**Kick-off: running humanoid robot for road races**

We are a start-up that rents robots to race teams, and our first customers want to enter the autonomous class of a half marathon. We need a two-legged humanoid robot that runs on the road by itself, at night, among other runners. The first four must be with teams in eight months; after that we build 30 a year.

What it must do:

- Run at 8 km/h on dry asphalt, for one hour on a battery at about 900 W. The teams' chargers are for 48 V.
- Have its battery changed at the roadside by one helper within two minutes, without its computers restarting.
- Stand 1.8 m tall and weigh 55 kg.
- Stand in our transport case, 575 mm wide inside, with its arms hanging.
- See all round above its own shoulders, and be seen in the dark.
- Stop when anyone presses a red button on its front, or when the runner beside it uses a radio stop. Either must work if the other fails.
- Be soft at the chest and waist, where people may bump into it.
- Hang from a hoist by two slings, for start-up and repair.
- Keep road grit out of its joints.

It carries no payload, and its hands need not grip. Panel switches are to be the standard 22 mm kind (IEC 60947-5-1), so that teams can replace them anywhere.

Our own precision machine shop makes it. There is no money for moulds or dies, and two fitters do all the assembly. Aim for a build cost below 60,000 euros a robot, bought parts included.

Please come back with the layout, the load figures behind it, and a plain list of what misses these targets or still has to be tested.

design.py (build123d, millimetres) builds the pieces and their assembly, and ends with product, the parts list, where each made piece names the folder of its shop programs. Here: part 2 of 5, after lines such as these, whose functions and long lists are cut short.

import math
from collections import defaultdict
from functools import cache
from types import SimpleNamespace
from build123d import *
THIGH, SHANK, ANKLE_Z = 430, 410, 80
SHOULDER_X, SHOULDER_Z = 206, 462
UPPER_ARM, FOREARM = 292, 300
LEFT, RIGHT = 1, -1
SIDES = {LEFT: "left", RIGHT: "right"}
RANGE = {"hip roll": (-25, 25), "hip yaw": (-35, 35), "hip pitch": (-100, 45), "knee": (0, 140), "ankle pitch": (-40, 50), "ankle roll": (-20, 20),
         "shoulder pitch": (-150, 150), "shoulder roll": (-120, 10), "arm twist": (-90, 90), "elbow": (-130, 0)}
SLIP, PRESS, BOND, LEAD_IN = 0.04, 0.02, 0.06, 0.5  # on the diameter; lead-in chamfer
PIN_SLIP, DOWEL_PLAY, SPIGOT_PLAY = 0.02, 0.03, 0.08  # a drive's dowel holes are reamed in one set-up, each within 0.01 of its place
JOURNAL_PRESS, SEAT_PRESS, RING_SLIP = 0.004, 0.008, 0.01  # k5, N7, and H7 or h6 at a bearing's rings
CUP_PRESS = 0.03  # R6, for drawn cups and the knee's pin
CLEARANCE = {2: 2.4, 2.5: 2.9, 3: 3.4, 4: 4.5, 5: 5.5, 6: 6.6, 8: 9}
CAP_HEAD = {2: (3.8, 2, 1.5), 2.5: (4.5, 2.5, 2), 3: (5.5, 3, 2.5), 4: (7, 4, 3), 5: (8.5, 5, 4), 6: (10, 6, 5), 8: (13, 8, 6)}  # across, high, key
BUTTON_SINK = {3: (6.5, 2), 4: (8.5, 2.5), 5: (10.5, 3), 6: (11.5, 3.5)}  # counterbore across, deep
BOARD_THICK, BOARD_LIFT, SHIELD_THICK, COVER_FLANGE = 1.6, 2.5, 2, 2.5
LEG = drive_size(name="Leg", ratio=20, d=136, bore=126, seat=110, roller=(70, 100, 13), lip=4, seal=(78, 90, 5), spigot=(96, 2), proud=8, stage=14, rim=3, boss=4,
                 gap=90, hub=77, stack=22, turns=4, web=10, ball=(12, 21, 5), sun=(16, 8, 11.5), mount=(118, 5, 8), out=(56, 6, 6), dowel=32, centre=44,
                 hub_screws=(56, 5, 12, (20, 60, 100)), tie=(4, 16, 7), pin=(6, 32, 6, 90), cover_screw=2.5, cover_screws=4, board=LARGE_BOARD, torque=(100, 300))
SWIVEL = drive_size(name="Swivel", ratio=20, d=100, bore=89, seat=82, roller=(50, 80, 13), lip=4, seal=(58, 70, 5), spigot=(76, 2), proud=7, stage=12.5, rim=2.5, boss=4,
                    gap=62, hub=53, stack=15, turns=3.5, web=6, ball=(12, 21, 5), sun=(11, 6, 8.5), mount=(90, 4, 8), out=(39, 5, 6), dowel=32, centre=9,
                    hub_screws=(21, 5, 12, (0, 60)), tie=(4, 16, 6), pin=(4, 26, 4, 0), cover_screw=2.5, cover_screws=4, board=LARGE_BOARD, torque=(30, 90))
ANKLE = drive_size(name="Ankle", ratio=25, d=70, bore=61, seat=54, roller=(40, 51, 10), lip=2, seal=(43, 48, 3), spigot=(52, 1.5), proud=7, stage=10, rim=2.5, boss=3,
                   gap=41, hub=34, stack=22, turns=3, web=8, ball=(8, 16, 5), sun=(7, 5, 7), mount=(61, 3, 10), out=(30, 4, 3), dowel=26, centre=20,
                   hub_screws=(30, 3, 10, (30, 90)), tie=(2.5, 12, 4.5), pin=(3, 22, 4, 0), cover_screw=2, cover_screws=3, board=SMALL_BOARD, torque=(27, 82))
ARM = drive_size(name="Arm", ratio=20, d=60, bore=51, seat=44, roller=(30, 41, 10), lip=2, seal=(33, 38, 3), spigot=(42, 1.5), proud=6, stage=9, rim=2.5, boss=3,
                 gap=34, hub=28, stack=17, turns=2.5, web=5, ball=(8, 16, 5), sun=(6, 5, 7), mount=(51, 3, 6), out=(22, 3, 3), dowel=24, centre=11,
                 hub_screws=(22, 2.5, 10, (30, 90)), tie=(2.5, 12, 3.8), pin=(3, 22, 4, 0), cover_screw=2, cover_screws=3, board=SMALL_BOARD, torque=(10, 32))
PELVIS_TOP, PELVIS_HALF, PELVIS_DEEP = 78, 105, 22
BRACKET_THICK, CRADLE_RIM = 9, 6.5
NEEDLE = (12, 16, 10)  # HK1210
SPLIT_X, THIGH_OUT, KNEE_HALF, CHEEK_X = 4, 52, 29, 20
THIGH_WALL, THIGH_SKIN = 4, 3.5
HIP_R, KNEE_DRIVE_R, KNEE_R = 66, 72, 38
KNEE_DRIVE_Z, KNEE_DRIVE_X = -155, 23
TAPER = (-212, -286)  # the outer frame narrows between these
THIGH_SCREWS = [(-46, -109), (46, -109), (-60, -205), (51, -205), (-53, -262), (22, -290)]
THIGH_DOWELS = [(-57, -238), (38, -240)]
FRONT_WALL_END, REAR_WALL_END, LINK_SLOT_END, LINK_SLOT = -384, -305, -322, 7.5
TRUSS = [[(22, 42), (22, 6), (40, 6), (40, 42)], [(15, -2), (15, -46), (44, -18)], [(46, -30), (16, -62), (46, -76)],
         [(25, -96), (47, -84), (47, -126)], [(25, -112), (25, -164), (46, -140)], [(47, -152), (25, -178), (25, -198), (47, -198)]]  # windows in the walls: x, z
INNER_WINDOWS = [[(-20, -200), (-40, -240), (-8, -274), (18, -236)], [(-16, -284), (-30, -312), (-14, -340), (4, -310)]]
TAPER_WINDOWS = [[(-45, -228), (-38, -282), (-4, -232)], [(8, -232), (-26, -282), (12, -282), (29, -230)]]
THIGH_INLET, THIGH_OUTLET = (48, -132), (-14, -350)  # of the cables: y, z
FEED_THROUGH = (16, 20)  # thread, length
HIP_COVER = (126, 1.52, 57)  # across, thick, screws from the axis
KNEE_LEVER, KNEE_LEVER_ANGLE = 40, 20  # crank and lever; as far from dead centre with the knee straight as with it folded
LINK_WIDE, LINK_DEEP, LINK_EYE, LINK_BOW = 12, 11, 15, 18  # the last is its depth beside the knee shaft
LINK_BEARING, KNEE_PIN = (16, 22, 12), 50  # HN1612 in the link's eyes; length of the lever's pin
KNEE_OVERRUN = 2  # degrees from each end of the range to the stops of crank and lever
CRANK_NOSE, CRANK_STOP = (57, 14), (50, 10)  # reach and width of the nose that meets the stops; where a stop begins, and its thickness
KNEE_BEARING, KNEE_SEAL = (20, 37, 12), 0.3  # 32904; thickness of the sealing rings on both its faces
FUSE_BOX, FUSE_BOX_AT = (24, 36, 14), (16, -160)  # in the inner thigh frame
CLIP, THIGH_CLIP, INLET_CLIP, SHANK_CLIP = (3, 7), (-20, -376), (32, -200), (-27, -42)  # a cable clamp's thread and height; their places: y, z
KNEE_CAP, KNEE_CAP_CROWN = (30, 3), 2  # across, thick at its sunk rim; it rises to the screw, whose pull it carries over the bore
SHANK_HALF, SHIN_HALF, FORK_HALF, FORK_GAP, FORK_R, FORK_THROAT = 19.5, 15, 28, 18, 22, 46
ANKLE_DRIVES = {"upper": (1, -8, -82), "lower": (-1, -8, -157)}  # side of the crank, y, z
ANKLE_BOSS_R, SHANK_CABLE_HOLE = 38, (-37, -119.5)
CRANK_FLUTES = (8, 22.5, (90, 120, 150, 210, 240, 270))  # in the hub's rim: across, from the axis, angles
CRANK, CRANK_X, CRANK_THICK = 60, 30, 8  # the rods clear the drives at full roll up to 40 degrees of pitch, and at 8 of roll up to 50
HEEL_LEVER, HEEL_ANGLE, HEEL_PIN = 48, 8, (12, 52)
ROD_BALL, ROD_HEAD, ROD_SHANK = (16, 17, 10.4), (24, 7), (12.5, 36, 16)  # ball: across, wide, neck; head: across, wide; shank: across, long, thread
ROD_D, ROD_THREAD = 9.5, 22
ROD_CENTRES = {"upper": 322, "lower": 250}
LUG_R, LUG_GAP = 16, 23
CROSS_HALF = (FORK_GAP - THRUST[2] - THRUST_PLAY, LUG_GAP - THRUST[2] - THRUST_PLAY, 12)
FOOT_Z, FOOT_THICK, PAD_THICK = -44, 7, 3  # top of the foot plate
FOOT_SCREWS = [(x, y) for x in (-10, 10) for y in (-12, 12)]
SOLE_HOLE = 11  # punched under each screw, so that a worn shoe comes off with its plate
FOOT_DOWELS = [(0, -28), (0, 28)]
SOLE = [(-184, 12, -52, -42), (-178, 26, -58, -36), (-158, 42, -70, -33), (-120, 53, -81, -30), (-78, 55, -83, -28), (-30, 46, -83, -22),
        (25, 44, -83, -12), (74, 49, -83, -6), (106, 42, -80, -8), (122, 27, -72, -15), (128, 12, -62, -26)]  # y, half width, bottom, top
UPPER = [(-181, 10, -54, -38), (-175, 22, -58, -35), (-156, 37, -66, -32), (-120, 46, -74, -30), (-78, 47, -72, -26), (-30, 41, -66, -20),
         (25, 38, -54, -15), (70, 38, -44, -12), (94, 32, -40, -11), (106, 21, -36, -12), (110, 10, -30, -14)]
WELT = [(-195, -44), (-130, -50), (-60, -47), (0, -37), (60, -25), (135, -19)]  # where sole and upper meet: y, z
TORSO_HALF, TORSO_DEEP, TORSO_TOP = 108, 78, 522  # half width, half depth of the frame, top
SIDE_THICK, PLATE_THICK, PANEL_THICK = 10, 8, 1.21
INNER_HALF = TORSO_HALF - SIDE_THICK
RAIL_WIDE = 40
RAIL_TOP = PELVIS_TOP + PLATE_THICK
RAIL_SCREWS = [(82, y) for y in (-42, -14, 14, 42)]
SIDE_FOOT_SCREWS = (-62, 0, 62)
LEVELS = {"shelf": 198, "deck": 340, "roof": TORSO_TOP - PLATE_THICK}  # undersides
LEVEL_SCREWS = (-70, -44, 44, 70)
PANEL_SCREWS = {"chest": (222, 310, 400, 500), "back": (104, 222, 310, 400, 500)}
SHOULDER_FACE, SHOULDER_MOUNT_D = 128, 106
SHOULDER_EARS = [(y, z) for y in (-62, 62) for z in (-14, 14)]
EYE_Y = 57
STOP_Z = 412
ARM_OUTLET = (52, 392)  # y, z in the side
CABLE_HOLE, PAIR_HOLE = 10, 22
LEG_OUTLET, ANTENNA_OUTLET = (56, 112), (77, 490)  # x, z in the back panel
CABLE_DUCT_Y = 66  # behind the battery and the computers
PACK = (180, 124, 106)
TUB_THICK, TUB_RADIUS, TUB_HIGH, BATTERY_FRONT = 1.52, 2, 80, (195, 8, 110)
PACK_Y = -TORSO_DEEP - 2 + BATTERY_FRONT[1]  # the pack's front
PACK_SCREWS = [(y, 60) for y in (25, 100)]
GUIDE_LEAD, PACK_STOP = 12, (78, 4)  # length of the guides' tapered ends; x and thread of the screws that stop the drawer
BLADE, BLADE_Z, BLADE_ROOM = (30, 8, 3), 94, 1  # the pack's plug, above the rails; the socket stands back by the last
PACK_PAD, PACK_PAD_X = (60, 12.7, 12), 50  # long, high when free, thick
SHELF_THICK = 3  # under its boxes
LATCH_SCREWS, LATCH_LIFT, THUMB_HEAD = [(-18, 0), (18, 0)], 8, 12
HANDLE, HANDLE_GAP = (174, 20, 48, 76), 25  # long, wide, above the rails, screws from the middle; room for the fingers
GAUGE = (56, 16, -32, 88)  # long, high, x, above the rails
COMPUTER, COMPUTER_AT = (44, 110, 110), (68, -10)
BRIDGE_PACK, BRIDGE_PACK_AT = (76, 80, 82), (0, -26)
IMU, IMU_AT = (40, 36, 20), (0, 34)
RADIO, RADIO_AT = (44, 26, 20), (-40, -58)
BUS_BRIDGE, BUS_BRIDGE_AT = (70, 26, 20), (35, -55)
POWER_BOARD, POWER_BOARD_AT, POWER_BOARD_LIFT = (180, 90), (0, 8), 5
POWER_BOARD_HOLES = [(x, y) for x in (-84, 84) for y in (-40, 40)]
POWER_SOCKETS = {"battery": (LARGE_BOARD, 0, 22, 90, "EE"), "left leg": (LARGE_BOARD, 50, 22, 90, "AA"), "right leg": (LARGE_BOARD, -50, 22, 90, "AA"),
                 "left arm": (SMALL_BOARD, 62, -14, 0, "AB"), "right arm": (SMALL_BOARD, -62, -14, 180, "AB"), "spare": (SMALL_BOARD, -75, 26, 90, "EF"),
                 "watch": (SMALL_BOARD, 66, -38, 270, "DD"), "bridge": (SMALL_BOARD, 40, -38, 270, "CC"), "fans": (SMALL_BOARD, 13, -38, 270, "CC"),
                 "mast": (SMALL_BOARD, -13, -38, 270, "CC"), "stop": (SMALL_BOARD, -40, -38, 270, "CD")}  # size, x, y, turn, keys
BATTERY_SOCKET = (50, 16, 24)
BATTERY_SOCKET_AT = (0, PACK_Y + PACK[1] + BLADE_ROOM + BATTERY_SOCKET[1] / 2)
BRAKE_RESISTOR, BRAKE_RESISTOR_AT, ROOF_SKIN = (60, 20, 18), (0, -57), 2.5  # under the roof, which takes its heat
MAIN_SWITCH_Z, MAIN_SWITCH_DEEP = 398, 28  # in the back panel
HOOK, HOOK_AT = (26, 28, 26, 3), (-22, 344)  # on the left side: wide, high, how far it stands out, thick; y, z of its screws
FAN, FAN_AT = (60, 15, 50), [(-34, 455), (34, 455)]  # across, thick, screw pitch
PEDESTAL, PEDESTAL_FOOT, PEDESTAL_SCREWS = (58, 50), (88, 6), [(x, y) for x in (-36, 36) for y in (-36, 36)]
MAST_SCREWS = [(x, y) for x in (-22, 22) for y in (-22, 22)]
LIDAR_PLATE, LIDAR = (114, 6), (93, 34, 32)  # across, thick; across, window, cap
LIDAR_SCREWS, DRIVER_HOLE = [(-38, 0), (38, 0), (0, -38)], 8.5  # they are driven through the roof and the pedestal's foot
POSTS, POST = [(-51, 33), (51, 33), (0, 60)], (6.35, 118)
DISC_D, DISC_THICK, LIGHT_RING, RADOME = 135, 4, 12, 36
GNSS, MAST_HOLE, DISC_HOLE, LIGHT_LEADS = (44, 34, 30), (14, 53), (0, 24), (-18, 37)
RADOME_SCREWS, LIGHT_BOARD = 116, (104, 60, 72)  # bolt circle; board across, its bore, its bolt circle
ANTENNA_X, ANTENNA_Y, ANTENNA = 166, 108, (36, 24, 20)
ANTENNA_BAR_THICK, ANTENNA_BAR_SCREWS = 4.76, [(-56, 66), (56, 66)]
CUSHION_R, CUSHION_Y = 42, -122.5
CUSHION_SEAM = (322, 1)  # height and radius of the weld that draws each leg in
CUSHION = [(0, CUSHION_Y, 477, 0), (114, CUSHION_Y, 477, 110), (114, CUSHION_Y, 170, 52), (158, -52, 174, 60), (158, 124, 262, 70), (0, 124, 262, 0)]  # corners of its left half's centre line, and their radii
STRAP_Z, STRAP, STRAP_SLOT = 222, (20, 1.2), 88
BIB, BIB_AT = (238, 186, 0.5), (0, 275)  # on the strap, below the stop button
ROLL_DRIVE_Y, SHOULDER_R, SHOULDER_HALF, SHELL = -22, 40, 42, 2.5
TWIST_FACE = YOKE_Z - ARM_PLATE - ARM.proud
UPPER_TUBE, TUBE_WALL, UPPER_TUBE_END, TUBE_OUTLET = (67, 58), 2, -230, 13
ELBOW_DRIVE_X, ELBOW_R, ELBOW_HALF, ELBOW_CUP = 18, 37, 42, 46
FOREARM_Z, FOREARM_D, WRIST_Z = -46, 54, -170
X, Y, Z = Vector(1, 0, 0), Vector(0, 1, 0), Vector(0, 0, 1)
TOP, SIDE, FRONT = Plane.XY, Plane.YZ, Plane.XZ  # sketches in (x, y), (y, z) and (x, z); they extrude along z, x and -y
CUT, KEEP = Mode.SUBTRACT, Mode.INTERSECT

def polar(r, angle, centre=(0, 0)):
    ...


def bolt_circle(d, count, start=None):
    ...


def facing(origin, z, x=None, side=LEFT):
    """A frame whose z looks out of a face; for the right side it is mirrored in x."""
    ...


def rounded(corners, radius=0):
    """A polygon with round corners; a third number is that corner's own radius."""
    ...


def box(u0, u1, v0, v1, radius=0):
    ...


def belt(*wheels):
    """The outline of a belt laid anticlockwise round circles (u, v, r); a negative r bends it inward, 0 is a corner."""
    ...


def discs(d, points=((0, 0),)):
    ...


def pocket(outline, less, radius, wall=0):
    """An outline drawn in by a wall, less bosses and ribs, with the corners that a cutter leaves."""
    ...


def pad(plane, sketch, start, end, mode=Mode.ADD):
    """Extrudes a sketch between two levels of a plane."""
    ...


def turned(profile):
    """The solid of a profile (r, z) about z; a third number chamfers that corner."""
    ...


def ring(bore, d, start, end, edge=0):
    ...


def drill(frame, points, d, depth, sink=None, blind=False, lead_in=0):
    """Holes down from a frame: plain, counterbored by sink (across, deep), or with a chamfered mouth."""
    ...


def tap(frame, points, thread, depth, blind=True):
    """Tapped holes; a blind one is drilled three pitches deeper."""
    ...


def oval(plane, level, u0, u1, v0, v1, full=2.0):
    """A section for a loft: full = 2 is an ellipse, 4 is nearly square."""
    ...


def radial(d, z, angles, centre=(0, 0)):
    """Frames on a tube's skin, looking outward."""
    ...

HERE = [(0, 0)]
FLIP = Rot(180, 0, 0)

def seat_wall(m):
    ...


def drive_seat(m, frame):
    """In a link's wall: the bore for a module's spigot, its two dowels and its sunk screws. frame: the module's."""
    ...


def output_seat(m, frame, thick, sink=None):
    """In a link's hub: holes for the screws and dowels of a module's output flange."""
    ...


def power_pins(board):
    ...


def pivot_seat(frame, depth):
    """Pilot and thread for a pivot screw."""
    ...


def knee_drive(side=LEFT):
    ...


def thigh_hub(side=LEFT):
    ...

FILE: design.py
def lever_point(bend):
    """The knee lever's pin, or the crank's, from its axis: y, z."""
    return polar(KNEE_LEVER, 90 + KNEE_LEVER_ANGLE + bend)


def lower_thigh():
    """From the knee drive down: the back is hollowed where the upper ankle drive comes to lie."""
    _, y, z = ANKLE_DRIVES["upper"]
    hollow = polar(math.hypot(y, z), math.degrees(math.atan2(z, y)) + RANGE["knee"][1] + 2 * KNEE_OVERRUN, (0, -THIGH))
    drive = (0, KNEE_DRIVE_Z, KNEE_DRIVE_R)
    return drive, (0, -THIGH, KNEE_R), (*hollow, -ANKLE_BOSS_R), (148, -305, -120)


def thigh_room(more=()):
    """The pocket for crank and link, round the bosses of screws and dowels."""
    return pocket(belt(*lower_thigh()), [discs(13, THIGH_SCREWS + THIGH_DOWELS), box(-80, 80, -THIGH - 50, FRONT_WALL_END + 6), *more], 5, THIGH_WALL)


def crank_stops():
    """Two lugs that the crank's nose meets; the upper one grows out of the wall."""
    (begin, thick), face, (low, high) = CRANK_STOP, CRANK_NOSE[1] / 2, RANGE["knee"]
    turn = lambda bend: Pos(0, KNEE_DRIVE_Z) * Rot(0, 0, KNEE_LEVER_ANGLE + bend - 90)
    return [turn(low - KNEE_OVERRUN) * box(begin, begin + 14, -face - thick, -face, 1), turn(high + KNEE_OVERRUN) * box(begin, KNEE_DRIVE_R + 5, face, face + thick, 1)]


def knee_fork(way):
    """Opens a thigh frame for the shank's head and the link, and leaves a boss for the bearing."""
    knee = [(0, -THIGH)]
    pad(SIDE, rounded([(-80, FRONT_WALL_END), (-80, -THIGH - 50), (80, -THIGH - 50), (80, REAR_WALL_END), (0, REAR_WALL_END),
                       (0, FRONT_WALL_END + 14, 9), (-32, FRONT_WALL_END + 14, 9), (-32, FRONT_WALL_END)]), SPLIT_X, way * CHEEK_X, CUT)
    pad(SIDE, box(-80, 0, FRONT_WALL_END - 1, LINK_SLOT_END), SPLIT_X, way * LINK_SLOT, CUT)
    pad(SIDE, discs(KNEE_BEARING[0] + 6, knee), way * (SHANK_HALF + KNEE_SEAL), way * CHEEK_X)
    with BuildSketch(mode=Mode.PRIVATE) as track:  # its ends stop the lever's pin just after the crank has met its own stop
        low, high = RANGE["knee"]
        with BuildLine(mode=Mode.PRIVATE) as path:
            CenterArc(knee[0], KNEE_LEVER, 90 + KNEE_LEVER_ANGLE + low - KNEE_OVERRUN, high - low + 2 * KNEE_OVERRUN)
        SlotArc(path.edge(), LINK_BEARING[0] + 0.4)
        add(box(-80, -32, -THIGH + 10, -THIGH + 35))
    pad(SIDE, track.sketch, way * CHEEK_X, way * (KNEE_PIN + 1) / 2, CUT)
    drill(facing((KNEE_HALF, 0, -THIGH), X, side=way), HERE, KNEE_BEARING[0] + PIN_SLIP, KNEE_HALF - SHANK_HALF, sink=(KNEE_CAP[0] + 1, KNEE_CAP[1]))


@cache
def make_outer_thigh(side=LEFT):
    drive, cover = (0, KNEE_DRIVE_Z, KNEE_DRIVE_R), HIP_COVER[0]
    with BuildPart() as frame:
        pad(SIDE, belt((0, 0, HIP_R), *lower_thigh(), drive), SPLIT_X, THIGH_OUT)
        pad(FRONT, rounded([(THIGH_OUT, TAPER[0]), (KNEE_HALF, TAPER[1], 30), (KNEE_HALF, -THIGH - 50), (THIGH_OUT + 5, -THIGH - 50), (THIGH_OUT + 5, TAPER[0])]), -80, 80, CUT)
        # hip: a well round the hub, closed by the cover
        well = pocket(discs(cover - 4), [discs(10, bolt_circle(2 * HIP_COVER[2], 3, 90))], 5)
        pad(SIDE, well, SPLIT_X + 5, THIGH_OUT, CUT)
        pad(SIDE, discs(LEG.seal[0]), SPLIT_X, SPLIT_X + BRACKET_THICK)
        pad(SIDE, discs(cover + 0.6), THIGH_OUT - HIP_COVER[1], THIGH_OUT, CUT)
        output_seat(LEG, thigh_hub(), BRACKET_THICK)
        tap(facing((THIGH_OUT - HIP_COVER[1], 0, 0), X), bolt_circle(2 * HIP_COVER[2], 3, 90), 3, 8)
        for way in (-1, 1):
            pad(SIDE, rounded([(way * 63, -34), (way * 66, -116), (way * 14, -75)], 7), SPLIT_X + 4, THIGH_OUT, CUT)
        # knee drive outside, its crank and link inside
        pad(SIDE, discs(LEG.d + 0.6, [drive[:2]]), KNEE_DRIVE_X, THIGH_OUT, CUT)
        pad(SIDE, thigh_room(crank_stops()), SPLIT_X, KNEE_DRIVE_X - seat_wall(LEG), CUT)
        pad(SIDE, rounded([(-50, -228), (-33, FRONT_WALL_END + 16), (12, FRONT_WALL_END + 16), (11, -282), (34, -228)], 9), SPLIT_X, KNEE_HALF - THIGH_SKIN, CUT)
        pad(SIDE, box(THIGH_OUTLET[0] - 6, THIGH_OUTLET[0] + 6, THIGH_OUTLET[1] - 11, THIGH_OUTLET[1] + 11, 4.9), SPLIT_X, KNEE_HALF, CUT)
        drive_seat(LEG, knee_drive())
        knee_fork(1)
        tap(facing((KNEE_HALF, 0, 0), X), [THIGH_CLIP], CLIP[0], THIGH_SKIN + 1)
        for window in TAPER_WINDOWS:
            pad(SIDE, rounded(window, 5), SPLIT_X, THIGH_OUT, CUT)
        for window in TRUSS:
            for way in (-1, 1):
                pad(FRONT, rounded(window, 4), way * (36 if window[0][1] > 0 else 44), way * 80, CUT)
        split = facing((SPLIT_X, 0, 0), -X, Y)
        tap(split, [(y, -z) for y, z in THIGH_SCREWS], 5, 11)
        drill(split, [(y, -z) for y, z in THIGH_DOWELS], 5 - PRESS, 11, blind=True)
        if side == RIGHT:
            mirror(about=SIDE, mode=Mode.REPLACE)
    return frame.part


@cache
def make_inner_thigh(side=LEFT):
    with BuildPart() as frame:
        pad(SIDE, belt(*lower_thigh()), -KNEE_HALF, SPLIT_X)
        pad(SIDE, thigh_room(), THIGH_SKIN - KNEE_HALF, SPLIT_X, CUT)
        knee_fork(-1)
        for window in INNER_WINDOWS:
            pad(SIDE, rounded(window, 6), -KNEE_HALF, SPLIT_X, CUT)
        drill(facing((-KNEE_HALF, 0, 0), -X), [(y, -z) for y, z in THIGH_SCREWS], CLEARANCE[5], KNEE_HALF + SPLIT_X, sink=(9.5, KNEE_HALF + SPLIT_X - 7))
        drill(facing((SPLIT_X, 0, 0), X), THIGH_DOWELS, 5 + PIN_SLIP, 8, blind=True)
        drill(facing((-KNEE_HALF, *THIGH_INLET), -X), HERE, FEED_THROUGH[0] + 0.5, THIGH_SKIN)
        tap(facing((THIGH_SKIN - KNEE_HALF, 0, 0), X), [INLET_CLIP], CLIP[0], THIGH_SKIN, blind=False)
        drill(facing((THIGH_SKIN - KNEE_HALF, 0, 0), X), unit_points(FUSE_BOX, FUSE_BOX_AT), CLEARANCE[4], THIGH_SKIN)
        if side == RIGHT:
            mirror(about=SIDE, mode=Mode.REPLACE)
    return frame.part


@cache
def make_hip_cover():
    d, thick, screws = HIP_COVER
    with BuildPart() as cover:
        pad(TOP, discs(d), 0, thick)
        drill(Pos(0, 0, thick), bolt_circle(2 * screws, 3, 90), CLEARANCE[3], thick)
        with BuildSketch():
            with Locations(*[(0, -44 + 9 * k) for k in range(7)]):
                SlotOverall(26, 3)
        extrude(amount=thick, mode=CUT)
    return cover.part


KNEE_CRANK_THICK = KNEE_DRIVE_X - LEG.proud - LINK_WIDE / 2 - 0.5
CRANK_PIN = LEG.proud + KNEE_CRANK_THICK, KNEE_DRIVE_X + LINK_WIDE / 2 + 0.5  # root and end, in the drive's frame


@cache
def make_knee_crank():
    """In the frame of the drive's output: the pin lies opposite the first dowel, and the nose over it."""
    hub, reach, half = (0, 0, 35), CRANK_NOSE[0], CRANK_NOSE[1] / 2
    with BuildPart() as crank:
        pad(TOP, belt(hub, (41, -half - 8, -8), (reach - 1, 1 - half, 1), (reach - 1, half - 1, 1), (41, half + 8, -8), hub, (-KNEE_LEVER, 0, LINK_EYE - 2)), LEG.proud, CRANK_PIN[0])
        output_seat(LEG, Location(), KNEE_CRANK_THICK, sink=BUTTON_SINK[6])
        drill(Pos(0, 0, CRANK_PIN[0]), HERE, 36, KNEE_CRANK_THICK)
        add(Pos(-KNEE_LEVER, 0) * ring(0, LINK_BEARING[0] - RING_SLIP / 2, *CRANK_PIN))
        tap(Pos(0, 0, CRANK_PIN[1]), [(-KNEE_LEVER, 0)], 6, 10)
    return crank.part


@cache
def make_knee_link():
    """z = 0 is the crank's pin; near the knee it deepens, and bows forward round the shaft."""
    length, half = THIGH + KNEE_DRIVE_Z, LINK_DEEP / 2
    bow, back = KNEE_LEVER - 2 - length, 110 - length
    with BuildPart() as link:
        pad(SIDE, belt((0, 0, LINK_EYE), (-half - 30, -36, -30), (-half - 60, back, -60), (40 - LINK_BOW, bow, 40), (0, -length, LINK_EYE),
                       (24, bow, -24), (half - 100, back, 100), (half + 30, -36, -30)), -LINK_WIDE / 2, LINK_WIDE / 2)
        drill(facing((LINK_WIDE / 2, 0, 0), X), [(0, 0), (0, -length)], LINK_BEARING[1] - CUP_PRESS, LINK_WIDE, lead_in=LEAD_IN)
    return link.part


@cache
def make_knee_shaft():
    """z = 0 is under its head."""
    r, length = (KNEE_BEARING[0] - 0.01) / 2, 2 * (KNEE_HALF - KNEE_CAP[1]) - 0.5
    with BuildPart() as shaft:
        add(turned([(4, -length), (r, -length, 1), (r, 0), (KNEE_CAP[0] / 2, 0), (KNEE_CAP[0] / 2, KNEE_CAP[1], LEAD_IN), (5.5, KNEE_CAP[1], LEAD_IN), (5.5, 16 - length), (4, 16 - length)]))
    return shaft.part


@cache
def make_knee_cap():
    bore, r, rim, top = CLEARANCE[8] / 2, KNEE_CAP[0] / 2, KNEE_CAP[1], KNEE_CAP[1] + KNEE_CAP_CROWN
    with BuildPart() as cap:
        add(turned([(bore, 0, 0.3), (r, 0, 0.3), (r, rim), (r - KNEE_CAP_CROWN, top), (bore, top, 0.3)]))
    return cap.part


KNEE_SPACER = 2 * (SHANK_HALF - KNEE_BEARING[2] - KNEE_SEAL)


@cache
def make_knee_spacer():
    """Between the cones; it is faced to fit, for no end play."""
    with BuildPart() as spacer:
        add(ring(KNEE_BEARING[0] + 0.2, KNEE_BEARING[0] + 3, 0, KNEE_SPACER, 0.2))
    return spacer.part


# ================================================================ shank, ankle and foot
def ankle_drive(which, side=LEFT):
    way, y, z = ANKLE_DRIVES[which]
    return facing((way * (SHANK_HALF - seat_wall(ANKLE)), y, z), way * X, (0, SHANK_CABLE_HOLE[0] - y, SHANK_CABLE_HOLE[1] - z), side)


@cache
def make_shank(side=LEFT):
    upper, lower = [(y, z, ANKLE_BOSS_R) for _, y, z in ANKLE_DRIVES.values()]
    shin, fork, slot = (-200, -345), FORK_THROAT - SHANK, LINK_WIDE / 2 + 0.5
    plan = [(SHANK_HALF, 60), (SHANK_HALF, shin[0] + 8), (SHIN_HALF, shin[0] - 14, 30), (SHIN_HALF, shin[1] + 6, 12), (FORK_HALF, fork + 2), (FORK_HALF, -SHANK - 30)]
    with BuildPart() as shank:
        pad(SIDE, belt((*lever_point(0), 14), upper, lower, (-94, -228, -60), (2, -370, 32), (0, -SHANK, FORK_R), (40, -368, -30), (82, -224, -60), lower, upper, (0, 0, 27)), -FORK_HALF, FORK_HALF)
        pad(FRONT, rounded(plan[::-1] + [(-c[0], *c[1:]) for c in plan]), -60, 60, KEEP)
        pad(FRONT, box(-FORK_GAP, FORK_GAP, -SHANK - 40, fork, 9), -60, 60, CUT)
        pad(FRONT, box(3.5 - SHIN_HALF, SHIN_HALF - 3.5, shin[1] - 7, shin[0] + 1, 9), -40, 26, CUT)  # the shin is a channel, open behind
        pad(FRONT, box(-slot, slot, 16, 70, 5), -40, 40, CUT)  # slot for the knee link
        pad(FRONT, box(-slot, slot, -34, 70, 5), -40, 14, CUT)
        for way in (-1, 1):
            drill(facing((SHANK_HALF, 0, 0), X, side=way), HERE, KNEE_BEARING[1] - PRESS, KNEE_BEARING[2], lead_in=LEAD_IN)
            drill(facing((FORK_HALF, 0, -SHANK), X, side=way), HERE, NEEDLE[1] - CUP_PRESS, NEEDLE[2], lead_in=LEAD_IN)
        pad(SIDE, discs(KNEE_BEARING[1] - 6), -SHANK_HALF, SHANK_HALF, CUT)
        drill(facing((SHANK_HALF, 0, 0), X), [lever_point(0)], LINK_BEARING[0] - CUP_PRESS, 2 * SHANK_HALF, lead_in=0.3)
        tap(facing((SHANK_HALF, 0, 0), X), [SHANK_CLIP], CLIP[0], 6)
        drill(facing((SHANK_HALF, 0, 0), X), [SHANK_CABLE_HOLE], CABLE_HOLE, 2 * SHANK_HALF)
        for which in ANKLE_DRIVES:
            pad(ankle_drive(which), discs(ANKLE.d + 0.6), 0, -2 * SHANK_HALF, CUT)
            drive_seat(ANKLE, ankle_drive(which))
        if side == RIGHT:
            mirror(about=SIDE, mode=Mode.REPLACE)
    return shank.part


CRANK_FACE = CRANK_X + CRANK_THICK - SHANK_HALF + seat_wall(ANKLE)  # in the drive's frame


@cache
def make_ankle_crank():
    hub = ANKLE.seal[0] / 2
    with BuildPart() as crank:
        pad(TOP, discs(2 * hub), ANKLE.proud, CRANK_FACE - CRANK_THICK)
        pad(TOP, belt((0, 0, hub), (CRANK, 0, 10)), CRANK_FACE - CRANK_THICK, CRANK_FACE)
        thick = CRANK_FACE - ANKLE.proud
        output_seat(ANKLE, Location(), thick, sink=(8, thick - 13.5))
        drill(Pos(0, 0, CRANK_FACE), HERE, 16, thick)
        across, reach, angles = CRANK_FLUTES
        pad(TOP, discs(across, [polar(reach, a) for a in angles]), CRANK_FACE - CRANK_THICK, CRANK_FACE, CUT)
        tap(Pos(0, 0, CRANK_FACE), [(CRANK, 0)], 8, CRANK_THICK, blind=False)
    return crank.part


ROD_INSET = ROD_SHANK[1] - ROD_SHANK[2] + 3  # ball's centre to the rod's end


@cache
def make_ankle_rod(which):
    """z = 0 is the upper ball's centre."""
    top, bottom, r = -ROD_INSET, ROD_INSET - ROD_CENTRES[which], ROD_D / 2
    with BuildPart() as rod:
        add(turned([(0, top), (4, top, 0.8), (4, top - ROD_THREAD), (r, top - ROD_THREAD - 2), (r, bottom + ROD_THREAD + 2), (4, bottom + ROD_THREAD), (4, bottom, 0.8), (0, bottom)]))
    return rod.part


@cache
def make_rod_end():
    """The ball's centre is the origin, its bore lies along x, and the shank points down."""
    with BuildPart() as end:
        pad(SIDE, discs(ROD_HEAD[0]), -ROD_HEAD[1] / 2, ROD_HEAD[1] / 2)
        add(turned([(0, -9), (3.2, -9), (ROD_SHANK[0] / 2, -17), (ROD_SHANK[0] / 2, -ROD_SHANK[1]), (0, -ROD_SHANK[1])]))
        Sphere(ROD_BALL[0] / 2 + 0.03, mode=CUT)
        tap(Pos(0, 0, -ROD_SHANK[1]) * FLIP, HERE, 8, ROD_SHANK[2], blind=False)
    return end.part


@cache
def make_rod_ball():
    d, wide, neck = ROD_BALL
    with BuildPart() as ball:
        Sphere(d / 2)
        pad(TOP, discs(neck), -wide / 2, wide / 2)
        pad(TOP, discs(8.02), -wide / 2, wide / 2, CUT)
    return ball.part


@cache
def make_ankle_cross():
    x, y, z = CROSS_HALF
    with BuildPart() as cross:
        pad(TOP, rounded([(x, -11), (x, 11), (11, y), (-11, y), (-x, 11), (-x, -11), (-11, -y), (11, -y)]), -z, z)
        for way, half in ((X, x), (-X, x), (Y, y), (-Y, y)):
            pivot_seat(facing(way * half, way), half)
    return cross.part


def heel_point():
    return polar(HEEL_LEVER, HEEL_ANGLE)


@cache
def make_foot_bracket():
    near, far, floor = LUG_GAP, LUG_GAP + NEEDLE[2], -31
    with BuildPart() as bracket:
        pad(SIDE, belt((-far, FOOT_Z, 0), (far, FOOT_Z, 0), (*heel_point(), 10), (far - 3, 10, -7), (near, 3, 0), (near, 0, 0), (-far, 0, 0)), -LUG_R, LUG_R)
        pad(FRONT, box(-10, 10, 0, 13), -far, -near)
        pad(FRONT, discs(2 * LUG_R), near, far)
        pad(FRONT, discs(30, [(-27, -17), (27, -17)]), near, far, CUT)  # clears the shank's fork as the foot rolls
        pad(SIDE, box(-near, near, floor, 30, 7), -LUG_R, LUG_R, CUT)
        pad(TOP, box(-10, 10, far, 70), FOOT_Z, 30, CUT)  # leaves the heel lever's two ears
        for way in (-1, 1):
            drill(facing((0, way * far, 0), way * Y), HERE, NEEDLE[1] - CUP_PRESS, NEEDLE[2], lead_in=LEAD_IN)
        drill(facing((LUG_R, 0, 0), X), [heel_point()], HEEL_PIN[0] - PRESS, 2 * LUG_R, lead_in=0.3)
        under = Pos(0, 0, FOOT_Z) * FLIP
        tap(under, FOOT_SCREWS, 5, floor - FOOT_Z, blind=False)
        drill(under, FOOT_DOWELS, 5 - PRESS, 12, blind=True)
    return bracket.part


@cache
def make_heel_pin():
    d, length = HEEL_PIN
    with BuildPart() as pin:
        add(ring(0, d + PRESS, -length / 2, length / 2, LEAD_IN))
        for end in (Location(), FLIP):
            tap(end * Pos(0, 0, length / 2), HERE, 8, 15)
    return pin.part


def footprint(more=0):
    return belt((0, 72, 24 + more), (0, -108, 33 + more))


@cache
def make_foot_plate():
    with BuildPart() as plate:
        pad(TOP, footprint(), FOOT_Z - FOOT_THICK, FOOT_Z)
        for way in (-1, 1):  # the forefoot is a spring beside a keel
            pad(TOP, box(*sorted((way * 10, way * 50)), -160, -72, 9), FOOT_Z - 3.5, FOOT_Z, CUT)
        under = Pos(0, 0, FOOT_Z - FOOT_THICK) * FLIP
        drill(under, FOOT_SCREWS, CLEARANCE[5], FOOT_THICK, sink=BUTTON_SINK[5])
        drill(under, FOOT_DOWELS, 5 + PIN_SLIP, FOOT_THICK)
    return plate.part


@cache
def make_foot_pad():
    with BuildPart() as cushion:
        pad(TOP, footprint(), 0, PAD_THICK)
        drill(Pos(0, 0, PAD_THICK), FOOT_SCREWS, SOLE_HOLE, PAD_THICK)
    return cushion.part


def shoe_last(rows, less=0):
    return [oval(FRONT, -y, less - half, half - less, low + less, high - less, 3) for y, half, low, high in rows]


def above_welt():
    with BuildSketch() as sketch:
        with BuildLine():
            Spline(*WELT)
            Polyline(WELT[-1], (WELT[-1][0], 20), (WELT[0][0], 20), WELT[0])
        make_face()
    return sketch.sketch


@cache
def make_shoe_sole():
    with BuildPart() as sole:
        loft(shoe_last(SOLE))
        pad(SIDE, above_welt(), -70, 70, CUT)
        pad(TOP, box(-70, 70, -200, 140), -ANKLE_Z - 10, -ANKLE_Z, CUT)
        pad(TOP, footprint(0.5), FOOT_Z - FOOT_THICK - PAD_THICK, 0, CUT)
        drill(Location(), FOOT_SCREWS, SOLE_HOLE, ANKLE_Z)
    return sole.part


@cache
def make_shoe_upper():
    with BuildPart() as upper:
        loft(shoe_last(UPPER))
        pad(SIDE, above_welt(), -70, 70, KEEP)
        pad(TOP, footprint(0.5), -ANKLE_Z, FOOT_Z + 1, CUT)
        pad(TOP, belt((0, 66, 28), (0, -24, 34)), -ANKLE_Z, 0, CUT)  # the collar
    return upper.part


# ================================================================ torso
SIDE_SCREW_X = TORSO_HALF - SIDE_THICK / 2


def shoulder_drive(side=LEFT):
    return facing((SHOULDER_FACE, 0, SHOULDER_Z), X, -Z, side)


def unit_points(size, at=(0, 0)):
    """The two screws that hold a bought box from below."""
    across = size[0] > size[1]
    reach = max(size[:2]) / 2 - 8
    return [(at[0] + way * reach * across, at[1] + way * reach * (not across)) for way in (-1, 1)]


SHELF_UNITS = [("Computer", COMPUTER, (side * COMPUTER_AT[0], COMPUTER_AT[1])) for side in SIDES] + [("Bridging battery", BRIDGE_PACK, BRIDGE_PACK_AT), ("Inertial unit", IMU, IMU_AT)]
DECK_UNITS = [("Radio stop receiver", RADIO, RADIO_AT), ("Bus bridge", BUS_BRIDGE, BUS_BRIDGE_AT)]


def pack_stop(way):
    """A screw whose head the drawer meets before its plug bottoms."""
    return PACK_STOP[0], way * (PACK_Y + PACK[1] + CAP_HEAD[PACK_STOP[1]][0] / 2)


def hook_points():
    return [(HOOK_AT[0] + way * 7, HOOK_AT[1]) for way in (-1, 1)]


@cache
def make_battery_rail():
    """One piece for both sides, drawn as the left one."""
    guide, wall, end = PACK[0] / 2 + TUB_THICK + 0.5, INNER_HALF - 0.2, -PACK_Y - 2
    with BuildPart() as rail:
        pad(TOP, box(TORSO_HALF - RAIL_WIDE, TORSO_HALF, -TORSO_DEEP, TORSO_DEEP), PELVIS_TOP, RAIL_TOP)
        pad(TOP, rounded([(wall, -end), (wall, end), (guide, end - GUIDE_LEAD, 10), (guide, GUIDE_LEAD - end, 10)]), RAIL_TOP, RAIL_TOP + 5)
        tap(Pos(0, 0, RAIL_TOP), [pack_stop(way) for way in (-1, 1)], PACK_STOP[1], PLATE_THICK, blind=False)
        drill(Pos(0, 0, RAIL_TOP), RAIL_SCREWS, CLEARANCE[6], PLATE_THICK, sink=BUTTON_SINK[6])
        drill(Pos(0, 0, PELVIS_TOP) * FLIP, [(SIDE_SCREW_X - 0.5, y) for y in SIDE_FOOT_SCREWS], CLEARANCE[4], PLATE_THICK, sink=BUTTON_SINK[4])
    return rail.part


@cache
def make_torso_side():
    """One piece for both sides, drawn as the left one."""
    edge = TORSO_DEEP - 11
    bays = [(RAIL_TOP + 14, LEVELS["shelf"] - 1), (LEVELS["shelf"] + PLATE_THICK + 1, LEVELS["deck"] - 1), (LEVELS["deck"] + PLATE_THICK + 1, SHOULDER_Z - 55)]
    outside = facing((TORSO_HALF, 0, 0), X)
    with BuildPart() as plate:
        pad(SIDE, box(-TORSO_DEEP, TORSO_DEEP, RAIL_TOP, TORSO_TOP), INNER_HALF, TORSO_HALF)
        for low, high in bays:
            for way in (-1, 1):
                pad(SIDE, box(*sorted((1.5 * way, edge * way)), low, high, 9), INNER_HALF, TORSO_HALF - 1.6, CUT)
        drill(outside, [(0, SHOULDER_Z)], SWIVEL.d + 1, SIDE_THICK)
        tap(outside, [(y, SHOULDER_Z + z) for y, z in SHOULDER_EARS], 5, SIDE_THICK, blind=False)
        drill(outside, [(y, z + PLATE_THICK / 2) for y in LEVEL_SCREWS for z in LEVELS.values()], CLEARANCE[3], SIDE_THICK, sink=(6.2, 5))
        tap(outside, hook_points(), 3, SIDE_THICK, blind=False)
        drill(outside, [ARM_OUTLET, (-ARM_OUTLET[0], ARM_OUTLET[1])], CABLE_HOLE, SIDE_THICK)
        tap(Pos(0, 0, RAIL_TOP) * FLIP, [(SIDE_SCREW_X - 0.5, y) for y in SIDE_FOOT_SCREWS], 4, 9)
        tap(Pos(0, 0, TORSO_TOP), [(SIDE_SCREW_X, way * EYE_Y) for way in (-1, 1)], 6, 13)
        for way in (-1, 1):
            tap(facing((SIDE_SCREW_X, way * TORSO_DEEP, 0), way * Y, Z), [(z, 0) for z in PANEL_SCREWS["back"]], 3, 8)
    return plate.part


def cross_plate(level):
    """A plate between the sides, with the threads in its edges."""
    z = LEVELS[level]
    pad(TOP, box(-INNER_HALF, INNER_HALF, -TORSO_DEEP, TORSO_DEEP), z, z + PLATE_THICK)
    for side in SIDES:
        tap(facing((INNER_HALF, 0, z + PLATE_THICK / 2), X, side=side), [(y, 0) for y in LEVEL_SCREWS], 3, 8)


def thinned(level, units, rim=13):
    """Pockets the underside of a shelf, drills it for its boxes, and opens the ways for cables and air."""
    z = LEVELS[level]
    pad(TOP, box(rim - INNER_HALF, INNER_HALF - rim, 16 - TORSO_DEEP, 43, 9), z, z + PLATE_THICK - SHELF_THICK, CUT)
    for left, right in ((-84, -30), (-12, 12), (30, 84)):
        pad(TOP, box(left, right, CABLE_DUCT_Y - 13, TORSO_DEEP + 10, 6), z, z + PLATE_THICK, CUT)
    drill(Pos(0, 0, z + PLATE_THICK), [p for _, size, at in units for p in unit_points(size, at)], CLEARANCE[4], PLATE_THICK)

@cache
def make_torso_shelf():
    z = LEVELS["shelf"]
    with BuildPart() as shelf:
        cross_plate("shelf")
        thinned("shelf", SHELF_UNITS)
        drill(Pos(0, 0, z + PLATE_THICK), unit_points(BATTERY_SOCKET, BATTERY_SOCKET_AT), CLEARANCE[4], PLATE_THICK)
        tap(facing((0, -TORSO_DEEP, z + PLATE_THICK / 2), -Y), LATCH_SCREWS, 4, 9)
    return shelf.part


def power_board_points():
    return [(POWER_BOARD_AT[0] + x, POWER_BOARD_AT[1] + y) for x, y in POWER_BOARD_HOLES]


@cache
def make_torso_deck():
    top = LEVELS["deck"] + PLATE_THICK
    with BuildPart() as deck:
        cross_plate("deck")
        thinned("deck", DECK_UNITS, 17)
        pad(TOP, box(-58, 58, -28, 40, 9), top - PLATE_THICK, top, CUT)
        drill(Pos(0, 0, top), [BUS_BRIDGE_AT], CABLE_HOLE, PLATE_THICK)
        pad(TOP, discs(7, power_board_points()), top, top + POWER_BOARD_LIFT)
        tap(Pos(0, 0, top + POWER_BOARD_LIFT), power_board_points(), 3, POWER_BOARD_LIFT + PLATE_THICK, blind=False)
    return deck.part


@cache
def make_torso_roof():
    z = LEVELS["roof"]
    with BuildPart() as roof:
        cross_plate("roof")
        for way in (-1, 1):
            pad(TOP, box(*sorted((44 * way, (INNER_HALF - 13) * way)), 8 - TORSO_DEEP, 56, 9), z, TORSO_TOP - ROOF_SKIN, CUT)
            pad(TOP, box(-36, 36, *sorted((44 * way, (TORSO_DEEP - 8) * way)), 9), z, TORSO_TOP - ROOF_SKIN, CUT)
        drill(Pos(0, 0, TORSO_TOP), HERE, 30, PLATE_THICK)
        drill(Pos(0, 0, TORSO_TOP), LIDAR_SCREWS, DRIVER_HOLE, PLATE_THICK)
        drill(Pos(0, 0, TORSO_TOP), unit_points(BRAKE_RESISTOR, BRAKE_RESISTOR_AT), CLEARANCE[4], ROOF_SKIN)
        tap(Pos(0, 0, TORSO_TOP), PEDESTAL_SCREWS + ANTENNA_BAR_SCREWS, 5, PLATE_THICK, blind=False)
    return roof.part


def vents(points, length):
    with BuildSketch() as sketch:
        with Locations(*points):
            SlotOverall(length, 4)
    return sketch.sketch


def panel(name, low):
    """A flat panel in x and z of the torso, drawn lying down."""
    pad(TOP, box(-TORSO_HALF, TORSO_HALF, low, TORSO_TOP, 2), 0, PANEL_THICK)
    drill(Pos(0, 0, PANEL_THICK), [(side * SIDE_SCREW_X, z) for side in SIDES for z in PANEL_SCREWS[name]], CLEARANCE[3], PANEL_THICK)


@cache
def make_chest_panel():
    with BuildPart() as sheet:
        panel("chest", LEVELS["shelf"] - 1)
        pad(TOP, discs(22.3, [(0, STOP_Z)]), 0, PANEL_THICK, CUT)  # IEC 60947-5-1, 22 mm
        pad(TOP, box(-34, 34, 150, LEVELS["shelf"] + 24 + LATCH_LIFT, 3), 0, PANEL_THICK, CUT)
        for side in SIDES:
            pad(TOP, box(side * STRAP_SLOT - 2, side * STRAP_SLOT + 2, STRAP_Z - 11, STRAP_Z + 11, 1), 0, PANEL_THICK, CUT)
        pad(TOP, vents([(x, 262 + 9 * k) for x in (-30, 30) for k in range(7)], 48), 0, PANEL_THICK, CUT)
    return sheet.part


def fan_points():
    return [(x + way * FAN[2] / 2, z + way * FAN[2] / 2) for x, z in FAN_AT for way in (-1, 1)]


@cache
def make_back_panel():
    with BuildPart() as sheet:
        panel("back", RAIL_TOP)
        for k in range(-3, 4):
            pad(TOP, vents([(x, z + 8 * k) for x, z in FAN_AT], 2 * round(math.sqrt(28 ** 2 - (8 * k) ** 2))), 0, PANEL_THICK, CUT)
        drill(Pos(0, 0, PANEL_THICK), fan_points(), CLEARANCE[4], PANEL_THICK)
        pad(TOP, discs(22.3, [(0, MAIN_SWITCH_Z)]), 0, PANEL_THICK, CUT)  # IEC 60947-5-1, 22 mm
        for (x, z), d in ((LEG_OUTLET, PAIR_HOLE), (ANTENNA_OUTLET, CABLE_HOLE)):
            drill(Pos(0, 0, PANEL_THICK), [(-x, z), (x, z)], d, PANEL_THICK)
    return sheet.part


@cache
def make_shoulder_mount():
    """In the frame of the shoulder pitch drive."""
    foot, r, wall, bore = TORSO_HALF - SHOULDER_FACE, SHOULDER_MOUNT_D / 2, seat_wall(SWIVEL), SWIVEL.d / 2 + 0.3
    ears = [(z, y) for y, z in SHOULDER_EARS]
    with BuildPart() as mount:
        add(turned([(bore, foot, LEAD_IN), (r, foot), (r, wall), (SWIVEL.spigot[0] / 2 - 1, wall), (SWIVEL.spigot[0] / 2 - 1, 0), (bore, 0)]))
        pad(TOP, belt((0, 0, r), (*ears[0], 7), (*ears[1], 7), (0, 0, r), (*ears[3], 7), (*ears[2], 7)), foot, foot + 5)
        pad(TOP, discs(2 * bore), foot, foot + 5, CUT)
        drive_seat(SWIVEL, Location())
        drill(Pos(0, 0, foot + 5), ears, CLEARANCE[5], 5)
    return mount.part


@cache
def make_eye_bolt():
    with BuildPart() as bolt:
        add(turned([(0, -11), (3, -11, 0.5), (3, 0), (5, 0), (5, 5, 1), (0, 5)]))
        with Locations(Pos(0, 0, 15) * Rot(0, 90, 0)):
            Torus(10, 3)
    return bolt.part


@cache
def make_unit(size):
    """A bought box with two threads in its underside."""
    x, y, z = size
    with BuildPart() as unit:
        pad(TOP, box(-x / 2, x / 2, -y / 2, y / 2, 3), 0, z)
        if size == COMPUTER:
            for k in range(-4, 5):
                for way in (-1, 1):
                    pad(TOP, box(*sorted((way * (x / 2 - 5), way * x)), 11 * k - 3, 11 * k + 3), 8, z, CUT)
        if size == BATTERY_SOCKET:  # it hangs under the shelf, its mouth toward the pack
            wide, long, thick = BLADE
            mouth = LEVELS["shelf"] - RAIL_TOP - BLADE_Z
            pad(TOP, box(-wide / 2 - 1, wide / 2 + 1, y / 2 - long, y), mouth - thick, mouth, CUT)
        tap(FLIP, unit_points(size), 4, 9, blind=False)
    return unit.part


@cache
def make_fan():
    across, thick, _ = FAN
    with BuildPart() as fan:
        pad(TOP, box(-across / 2, across / 2, -across / 2, across / 2, 4), 0, thick)
        pad(TOP, pocket(discs(across - 3), [discs(26), box(-2, 2, -across, across), box(-across, across, -2, 2)], 1), 0, thick, CUT)
        tap(FLIP, bolt_circle(FAN[2] * math.sqrt(2), 4), 4, thick, blind=False)
    return fan.part


@cache
def make_stop_button():
    """z = 0 is the panel's face."""
    with BuildPart() as button:
        add(turned([(0, -36), (10, -36), (10, -10), (11, -10), (11, 0), (15, 0), (15, 8), (9, 8), (9, 16), (20, 16), (20, 28, 5), (0, 28)]))
    return button.part


@cache
def make_main_switch():
    """z = 0 is the panel's face."""
    with BuildPart() as switch:
        add(turned([(0, -MAIN_SWITCH_DEEP), (10, -MAIN_SWITCH_DEEP), (10, -10), (11, -10), (11, 0), (14.5, 0), (14.5, 6, 1), (0, 6)]))
        pad(TOP, box(-3, 3, -11, 11, 2), 6, 18)
    return switch.part


@cache
def make_side_hook():
    """z = 0 lies on the torso's side."""
    wide, high, out, thick = HOOK
    with BuildPart() as hook:
        pad(SIDE, rounded([(-high / 2, 0), (high / 2 - 2, 0, 2), (high / 2 + 2, out, 1), (high / 2 + 2 - thick, out, 1), (high / 2 - 2 - thick, thick, 3), (-high / 2, thick, 1)]), -wide / 2, wide / 2)
        drill(Pos(0, 0, thick), [(y - HOOK_AT[0], 0) for y, _ in hook_points()], CLEARANCE[3], thick)
    return hook.part


@cache
def make_lock_nut(d):
    with BuildPart() as nut:
        pad(TOP, rounded(bolt_circle(1.4 * d, 8)), 0, 5)
        drill(Pos(0, 0, 5), HERE, d, 5)
    return nut.part


# ---------------------------------------------------------------- battery drawer; y = 0 is the pack's front, z = 0 the rails' top
def handle_points():
    return [(side * HANDLE[3], HANDLE[2]) for side in SIDES]


@cache
def make_battery_pack():
    x, y, z = PACK
    with BuildPart() as pack:
        pad(FRONT, box(-x / 2, x / 2, TUB_THICK, TUB_THICK + z, 4), -y, 0)
        pad(TOP, box(-BLADE[0] / 2, BLADE[0] / 2, y, y + BLADE[1]), BLADE_Z, BLADE_Z + BLADE[2])
        tap(facing((0, 0, 0), -Y), handle_points(), 5, 12, blind=False)
        for side in SIDES:
            tap(facing((x / 2, 0, 0), X, side=side), [(py, side * pz) for py, pz in PACK_SCREWS], 4, 9, blind=False)
    return pack.part


@cache
def make_battery_tub():
    x, r = PACK[0] / 2, TUB_RADIUS
    with BuildPart() as tub:
        pad(FRONT, rounded([(-x - TUB_THICK, TUB_HIGH), (-x - TUB_THICK, 0, r + TUB_THICK), (x + TUB_THICK, 0, r + TUB_THICK), (x + TUB_THICK, TUB_HIGH),
                            (x, TUB_HIGH), (x, TUB_THICK, r), (-x, TUB_THICK, r), (-x, TUB_HIGH)]), -PACK[1], 0)
        pad(SIDE, discs(CLEARANCE[4], PACK_SCREWS), -x - 5, x + 5, CUT)
    return tub.part


@cache
def make_battery_front():
    wide, thick, high = BATTERY_FRONT
    long, tall, x, z = GAUGE
    with BuildPart() as front:
        pad(FRONT, box(-wide / 2, wide / 2, 0.5, 0.5 + high, 3), 0, thick)
        pad(FRONT, box(-66, 66, 8, z - 14, 9), 0, thick - 2.5, CUT)
        pad(FRONT, discs(THUMB_HEAD + 4, [(at, LEVELS["shelf"] + PLATE_THICK / 2 - RAIL_TOP) for at, _ in LATCH_SCREWS]), 0, thick, CUT)  # it passes under the latch's screws
        pad(FRONT, box(x - long / 2 - 0.1, x + long / 2 + 0.1, z - tall / 2 - 0.1, z + tall / 2 + 0.1, 3.3), thick - 5, thick, CUT)
        drill(facing((0, -thick, 0), -Y), handle_points() + [(x, z)], CLEARANCE[5], thick)
    return front.part


@cache
def make_battery_gauge():
    long, tall, _, _ = GAUGE
    with BuildPart() as gauge:
        pad(TOP, box(-long / 2, long / 2, -tall / 2, tall / 2, 3.3), 0, 5)
        pad(TOP, box(0, 22, -4, 4, 1), 5, 5.6)
    return gauge.part


@cache
def make_battery_handle():
    """z = 0 lies on the battery's front."""
    long, wide, _, screws = HANDLE
    half = long / 2
    with BuildPart() as handle:
        pad(FRONT, rounded([(-half, 0), (20 - half, 0), (36 - half, HANDLE_GAP, 14), (half - 36, HANDLE_GAP, 14), (half - 20, 0), (half, 0), (half, 7, 2), (half - 17, 7, 1),
                            (half - 32, HANDLE_GAP + 7, 18), (32 - half, HANDLE_GAP + 7, 18), (17 - half, 7, 1), (-half, 7, 2)]), -wide / 2, wide / 2)
        drill(Pos(0, 0, 7), [(-screws, 0), (screws, 0)], CLEARANCE[5], 7, sink=BUTTON_SINK[5])
    return handle.part


@cache
def make_battery_latch():
    """z = 0 lies on the shelf's front edge; its lip reaches down over the drawer. With its thumb screws slack it lifts clear, and falls shut."""
    with BuildPart() as latch:
        pad(TOP, box(-32, 32, -13, 18, 4), 0, 6)
        pad(TOP, box(-40, 40, -20, -4.5), 0, 2, CUT)
        with BuildSketch():
            with Locations(*[(x, y - LATCH_LIFT / 2) for x, y in LATCH_SCREWS]):
                SlotCenterToCenter(LATCH_LIFT, 5, rotation=90)
        extrude(amount=6, mode=CUT)
    return latch.part


@cache
def make_battery_pad():
    """Under the shelf, with a ramp in front: squeezed by a quarter, the two hold the pack down with twice its weight."""
    long, high, thick = PACK_PAD
    with BuildPart() as strip:
        pad(TOP, rounded([(-long / 2, 0), (long / 2, 0), (long / 2, high), (20 - long / 2, high), (-long / 2, high / 2)]), 0, thick)
    return strip.part


# ---------------------------------------------------------------- mast
LIDAR_PLATE_Z = TORSO_TOP + PEDESTAL[1]
LIDAR_Z = LIDAR_PLATE_Z + LIDAR_PLATE[1]
DISC_Z = LIDAR_Z + POST[1]


@cache
def make_pedestal():
    half, high, foot = PEDESTAL[0] / 2, PEDESTAL[1], PEDESTAL_FOOT[0] / 2
    with BuildPart() as pedestal:
        pad(TOP, box(-foot, foot, -foot, foot, 8), 0, PEDESTAL_FOOT[1])
        pad(TOP, box(-half, half, -half, half, 7), 0, high)
        pad(TOP, discs(2 * half - 7), 0, high, CUT)
        pad(FRONT, box(-15, 15, high - 36, high + 10, 8), -half, 0, CUT)  # the cables leave behind
        drill(Pos(0, 0, PEDESTAL_FOOT[1]), PEDESTAL_SCREWS, CLEARANCE[5], PEDESTAL_FOOT[1])
        drill(Pos(0, 0, PEDESTAL_FOOT[1]), LIDAR_SCREWS, DRIVER_HOLE, PEDESTAL_FOOT[1])
        tap(Pos(0, 0, high), MAST_SCREWS, 4, 10)
    return pedestal.part


def mast_holes():
    return [(side * MAST_HOLE[0], MAST_HOLE[1]) for side in SIDES] + HERE


@cache
def make_lidar_plate():
    d, thick = LIDAR_PLATE
    with BuildPart() as plate:
        pad(TOP, belt((0, 0, d / 2), (*POSTS[1], 6), (0, 12, d / 2 - 2), (*POSTS[0], 6)), 0, thick)
        drill(Pos(0, 0, thick), MAST_SCREWS, CLEARANCE[4], thick, sink=BUTTON_SINK[4])
        drill(Pos(0, 0, thick), LIDAR_SCREWS, CLEARANCE[4], thick)
        drill(Pos(0, 0, thick), POSTS, CLEARANCE[3], thick)
        drill(Pos(0, 0, thick), mast_holes(), CABLE_HOLE, thick)
    return plate.part


@cache
def make_lidar_window():
    d, high, _ = LIDAR
    with BuildPart() as lidar:
        add(turned([(0, 0), (d / 2, 0), (d / 2, 8), (d / 2 - 1.5, 9), (d / 2 - 1.5, high), (0, high)]))
        tap(FLIP, [(x, -y) for x, y in LIDAR_SCREWS], 4, 8, blind=False)
    return lidar.part


@cache
def make_lidar_cap():
    d, low, high = LIDAR
    with BuildPart() as cap:
        add(turned([(0, low), (d / 2, low), (d / 2, low + high, 2), (0, low + high)]))
    return cap.part


@cache
def make_mast_post():
    d, length = POST
    with BuildPart() as post:
        add(ring(0, d, 0, length, 0.3))
        for end in (Pos(0, 0, length), FLIP):
            tap(end, HERE, 3, 8)
    return post.part


def light_board_points():
    return bolt_circle(LIGHT_BOARD[2], 3, 90)


@cache
def make_mast_disc():
    with BuildPart() as disc:
        pad(TOP, discs(DISC_D), 0, DISC_THICK)
        pad(TOP, discs(7, light_board_points()), DISC_THICK, DISC_THICK + 3)
        tap(Pos(0, 0, DISC_THICK + 3), light_board_points(), 3, DISC_THICK + 3, blind=False)
        drill(Pos(0, 0, DISC_THICK), POSTS + bolt_circle(RADOME_SCREWS, 3, 0), CLEARANCE[3], DISC_THICK)
        drill(Pos(0, 0, DISC_THICK), unit_points(GNSS), CLEARANCE[4], DISC_THICK)
        drill(Pos(0, 0, DISC_THICK), [DISC_HOLE], CABLE_HOLE + 2, DISC_THICK)
    return disc.part


@cache
def make_light_ring():
    r = DISC_D / 2
    with BuildPart() as diffuser:
        add(turned([(r - 2.5, 0), (r - 1, 0), (r, 1), (r, LIGHT_RING - 1), (r - 1, LIGHT_RING), (r - 2.5, LIGHT_RING)]))
    return diffuser.part


@cache
def make_radome():
    """z = 0 is the disc's top; its three legs stand inside the light ring."""
    r, top = DISC_D / 2, LIGHT_RING + RADOME
    with BuildPart() as dome:
        add(turned([(r, LIGHT_RING), (r, top, 3), (0, top), (0, top - 2.5), (r - 2.7, top - 2.5, 2), (r - 2.7, LIGHT_RING)]))
        for angle in (0, 120, 240):
            pad(Rot(0, 0, angle), belt((RADOME_SCREWS / 2, 0, 4), (r - 4.7, 0, 2)), 0, top - 2)
        for k in (-7, -6, -1, 0, 1, 2, 3):  # blind slots in the brow
            pad(radial(DISC_D, LIGHT_RING + 11, [282 + 9 * k])[0], box(-7, 7, -2, 2, 1), -1.4, 1, CUT)
        drill(FLIP, bolt_circle(RADOME_SCREWS, 3, 0), 2.3, 12)
    return dome.part


@cache
def make_light_board():
    with BuildPart() as bare:
        add(ring(LIGHT_BOARD[1], LIGHT_BOARD[0], 0, BOARD_THICK))
        drill(Pos(0, 0, BOARD_THICK), light_board_points(), 3.2, BOARD_THICK)
    return bare.part


@cache
def make_power_board():
    x, y = POWER_BOARD
    with BuildPart() as bare:
        pad(TOP, box(-x / 2, x / 2, -y / 2, y / 2), 0, BOARD_THICK)
        drill(Pos(0, 0, BOARD_THICK), POWER_BOARD_HOLES, 3.2, BOARD_THICK)
        for size, x, y, turn, _ in POWER_SOCKETS.values():
            drill(Pos(x, y, BOARD_THICK) * Rot(0, 0, turn), power_pins(size), size.pins[2], BOARD_THICK)
    return bare.part


def antenna_points():
    return [p for side in SIDES for p in unit_points(ANTENNA, (side * ANTENNA_X, ANTENNA_Y))]


@cache
def make_antenna_bar():
    tip, (root, y) = ANTENNA_X + ANTENNA[0] / 2, ANTENNA_BAR_SCREWS[1]
    half = [(root + 14, y - 10, 6), (root + 50, ANTENNA_Y - 12, 10), (tip, ANTENNA_Y - 12, 4), (tip, ANTENNA_Y + 12, 4), (root + 36, ANTENNA_Y + 12, 10), (root - 12, y + 12, 10)]
    with BuildPart() as bar:
        pad(TOP, rounded(half + [(-c[0], *c[1:]) for c in half[::-1]]), 0, ANTENNA_BAR_THICK)
        drill(Pos(0, 0, ANTENNA_BAR_THICK), ANTENNA_BAR_SCREWS, CLEARANCE[5], ANTENNA_BAR_THICK)
        drill(Pos(0, 0, ANTENNA_BAR_THICK), antenna_points(), CLEARANCE[4], ANTENNA_BAR_THICK)
    return bar.part


# ---------------------------------------------------------------- what it wears
@cache
def make_cushion():
    """An inflated ring, folded over the chest and round the waist."""
    corners, start = [Vector(c[:3]) for c in CUSHION], Vector(CUSHION[0][:3])
    with BuildPart() as cushion:
        with BuildLine() as line:
            for before, corner, after, (*_, r) in zip(corners, corners[1:], corners[2:], CUSHION[1:]):
                into, out = (corner - before).normalized(), (after - corner).normalized()
                cut = r * math.tan(math.radians(into.get_angle(out) / 2))
                Line(start, corner - into * cut)
                TangentArc(corner - into * cut, start := corner + out * cut, tangent=into)
            Line(start, corners[-1])
        with BuildSketch(Plane(corners[0], x_dir=Y, z_dir=X)):
            Circle(CUSHION_R)
        sweep(path=line.line)
        with Locations((CUSHION[1][0], CUSHION_Y, CUSHION_SEAM[0])):
            Torus(CUSHION_R + 0.2, CUSHION_SEAM[1], mode=CUT)
        mirror(about=SIDE)
    return cushion.part


@cache
def make_strap():
    """Ties the cushion's two legs to the chest panel."""
    (wide, thick), (x, y, *_) = STRAP, CUSHION[1]
    wrap = lambda r: belt((-x, y, r), (x, y, r))
    with BuildPart() as strap:
        pad(TOP, wrap(CUSHION_R + thick), -wide / 2, wide / 2)
        pad(TOP, wrap(CUSHION_R), -wide / 2, wide / 2, CUT)
        pad(TOP, box(-STRAP_SLOT - thick / 2, STRAP_SLOT + thick / 2, y + CUSHION_R, thick - TORSO_DEEP), -wide / 2, wide / 2)
        pad(TOP, box(thick / 2 - STRAP_SLOT, STRAP_SLOT - thick / 2, y, -TORSO_DEEP), -wide / 2, wide / 2, CUT)
        for at, lean in ((-58, -15), (46, 30)):  # the knots' tails
            pad(facing((at, y - CUSHION_R - thick, 0), -Y) * Rot(0, 0, lean), box(-15, 15, -44, 0), -thick, 0)
    return strap.part


@cache
def make_bib():
    wide, high, thick = BIB
    with BuildPart() as bib:
        pad(TOP, box(-wide / 2, wide / 2, -high / 2, high / 2, 6), 0, thick)
    return bib.part


# ================================================================ arm
ARM_ROLL_DRIVE = facing((0, ROLL_DRIVE_Y, 0), -Y, -X)
YOKE_HUB = facing((0, ROLL_DRIVE_Y, 0), -Y, -Z)
SHOULDER_HUB = facing((SHOULDER_FACE - SHOULDER_X, 0, 0), X, -Y)
SHOULDER_ROOT = SHOULDER_FACE + SWIVEL.proud - SHOULDER_X  # x of the pitch drive's flange
TWIST_DRIVE = facing((0, 0, TWIST_FACE), Z, Y)
TWIST_HUB = facing((0, 0, TWIST_FACE), Z, -Y)
ELBOW_DRIVE = facing((ELBOW_DRIVE_X, 0, 0), X, Z)
FOREARM_HUB = facing((ELBOW_DRIVE_X, 0, 0), X, -Z)
TUBE_END = UPPER_ARM + UPPER_TUBE_END  # above the elbow axis
YOKE_FACE = ROLL_DRIVE_Y - ARM.proud
FOREARM_FACE = ELBOW_DRIVE_X + ARM.proud
FOREARM_TUBE_Z = FOREARM_Z - 4
COLLAR_SCREW_Z = TWIST_FACE - 6.5
TUBE_OUTLET_Z = TWIST_FACE + ARM.z_end + 2.5  # level with the twist drive's plugs
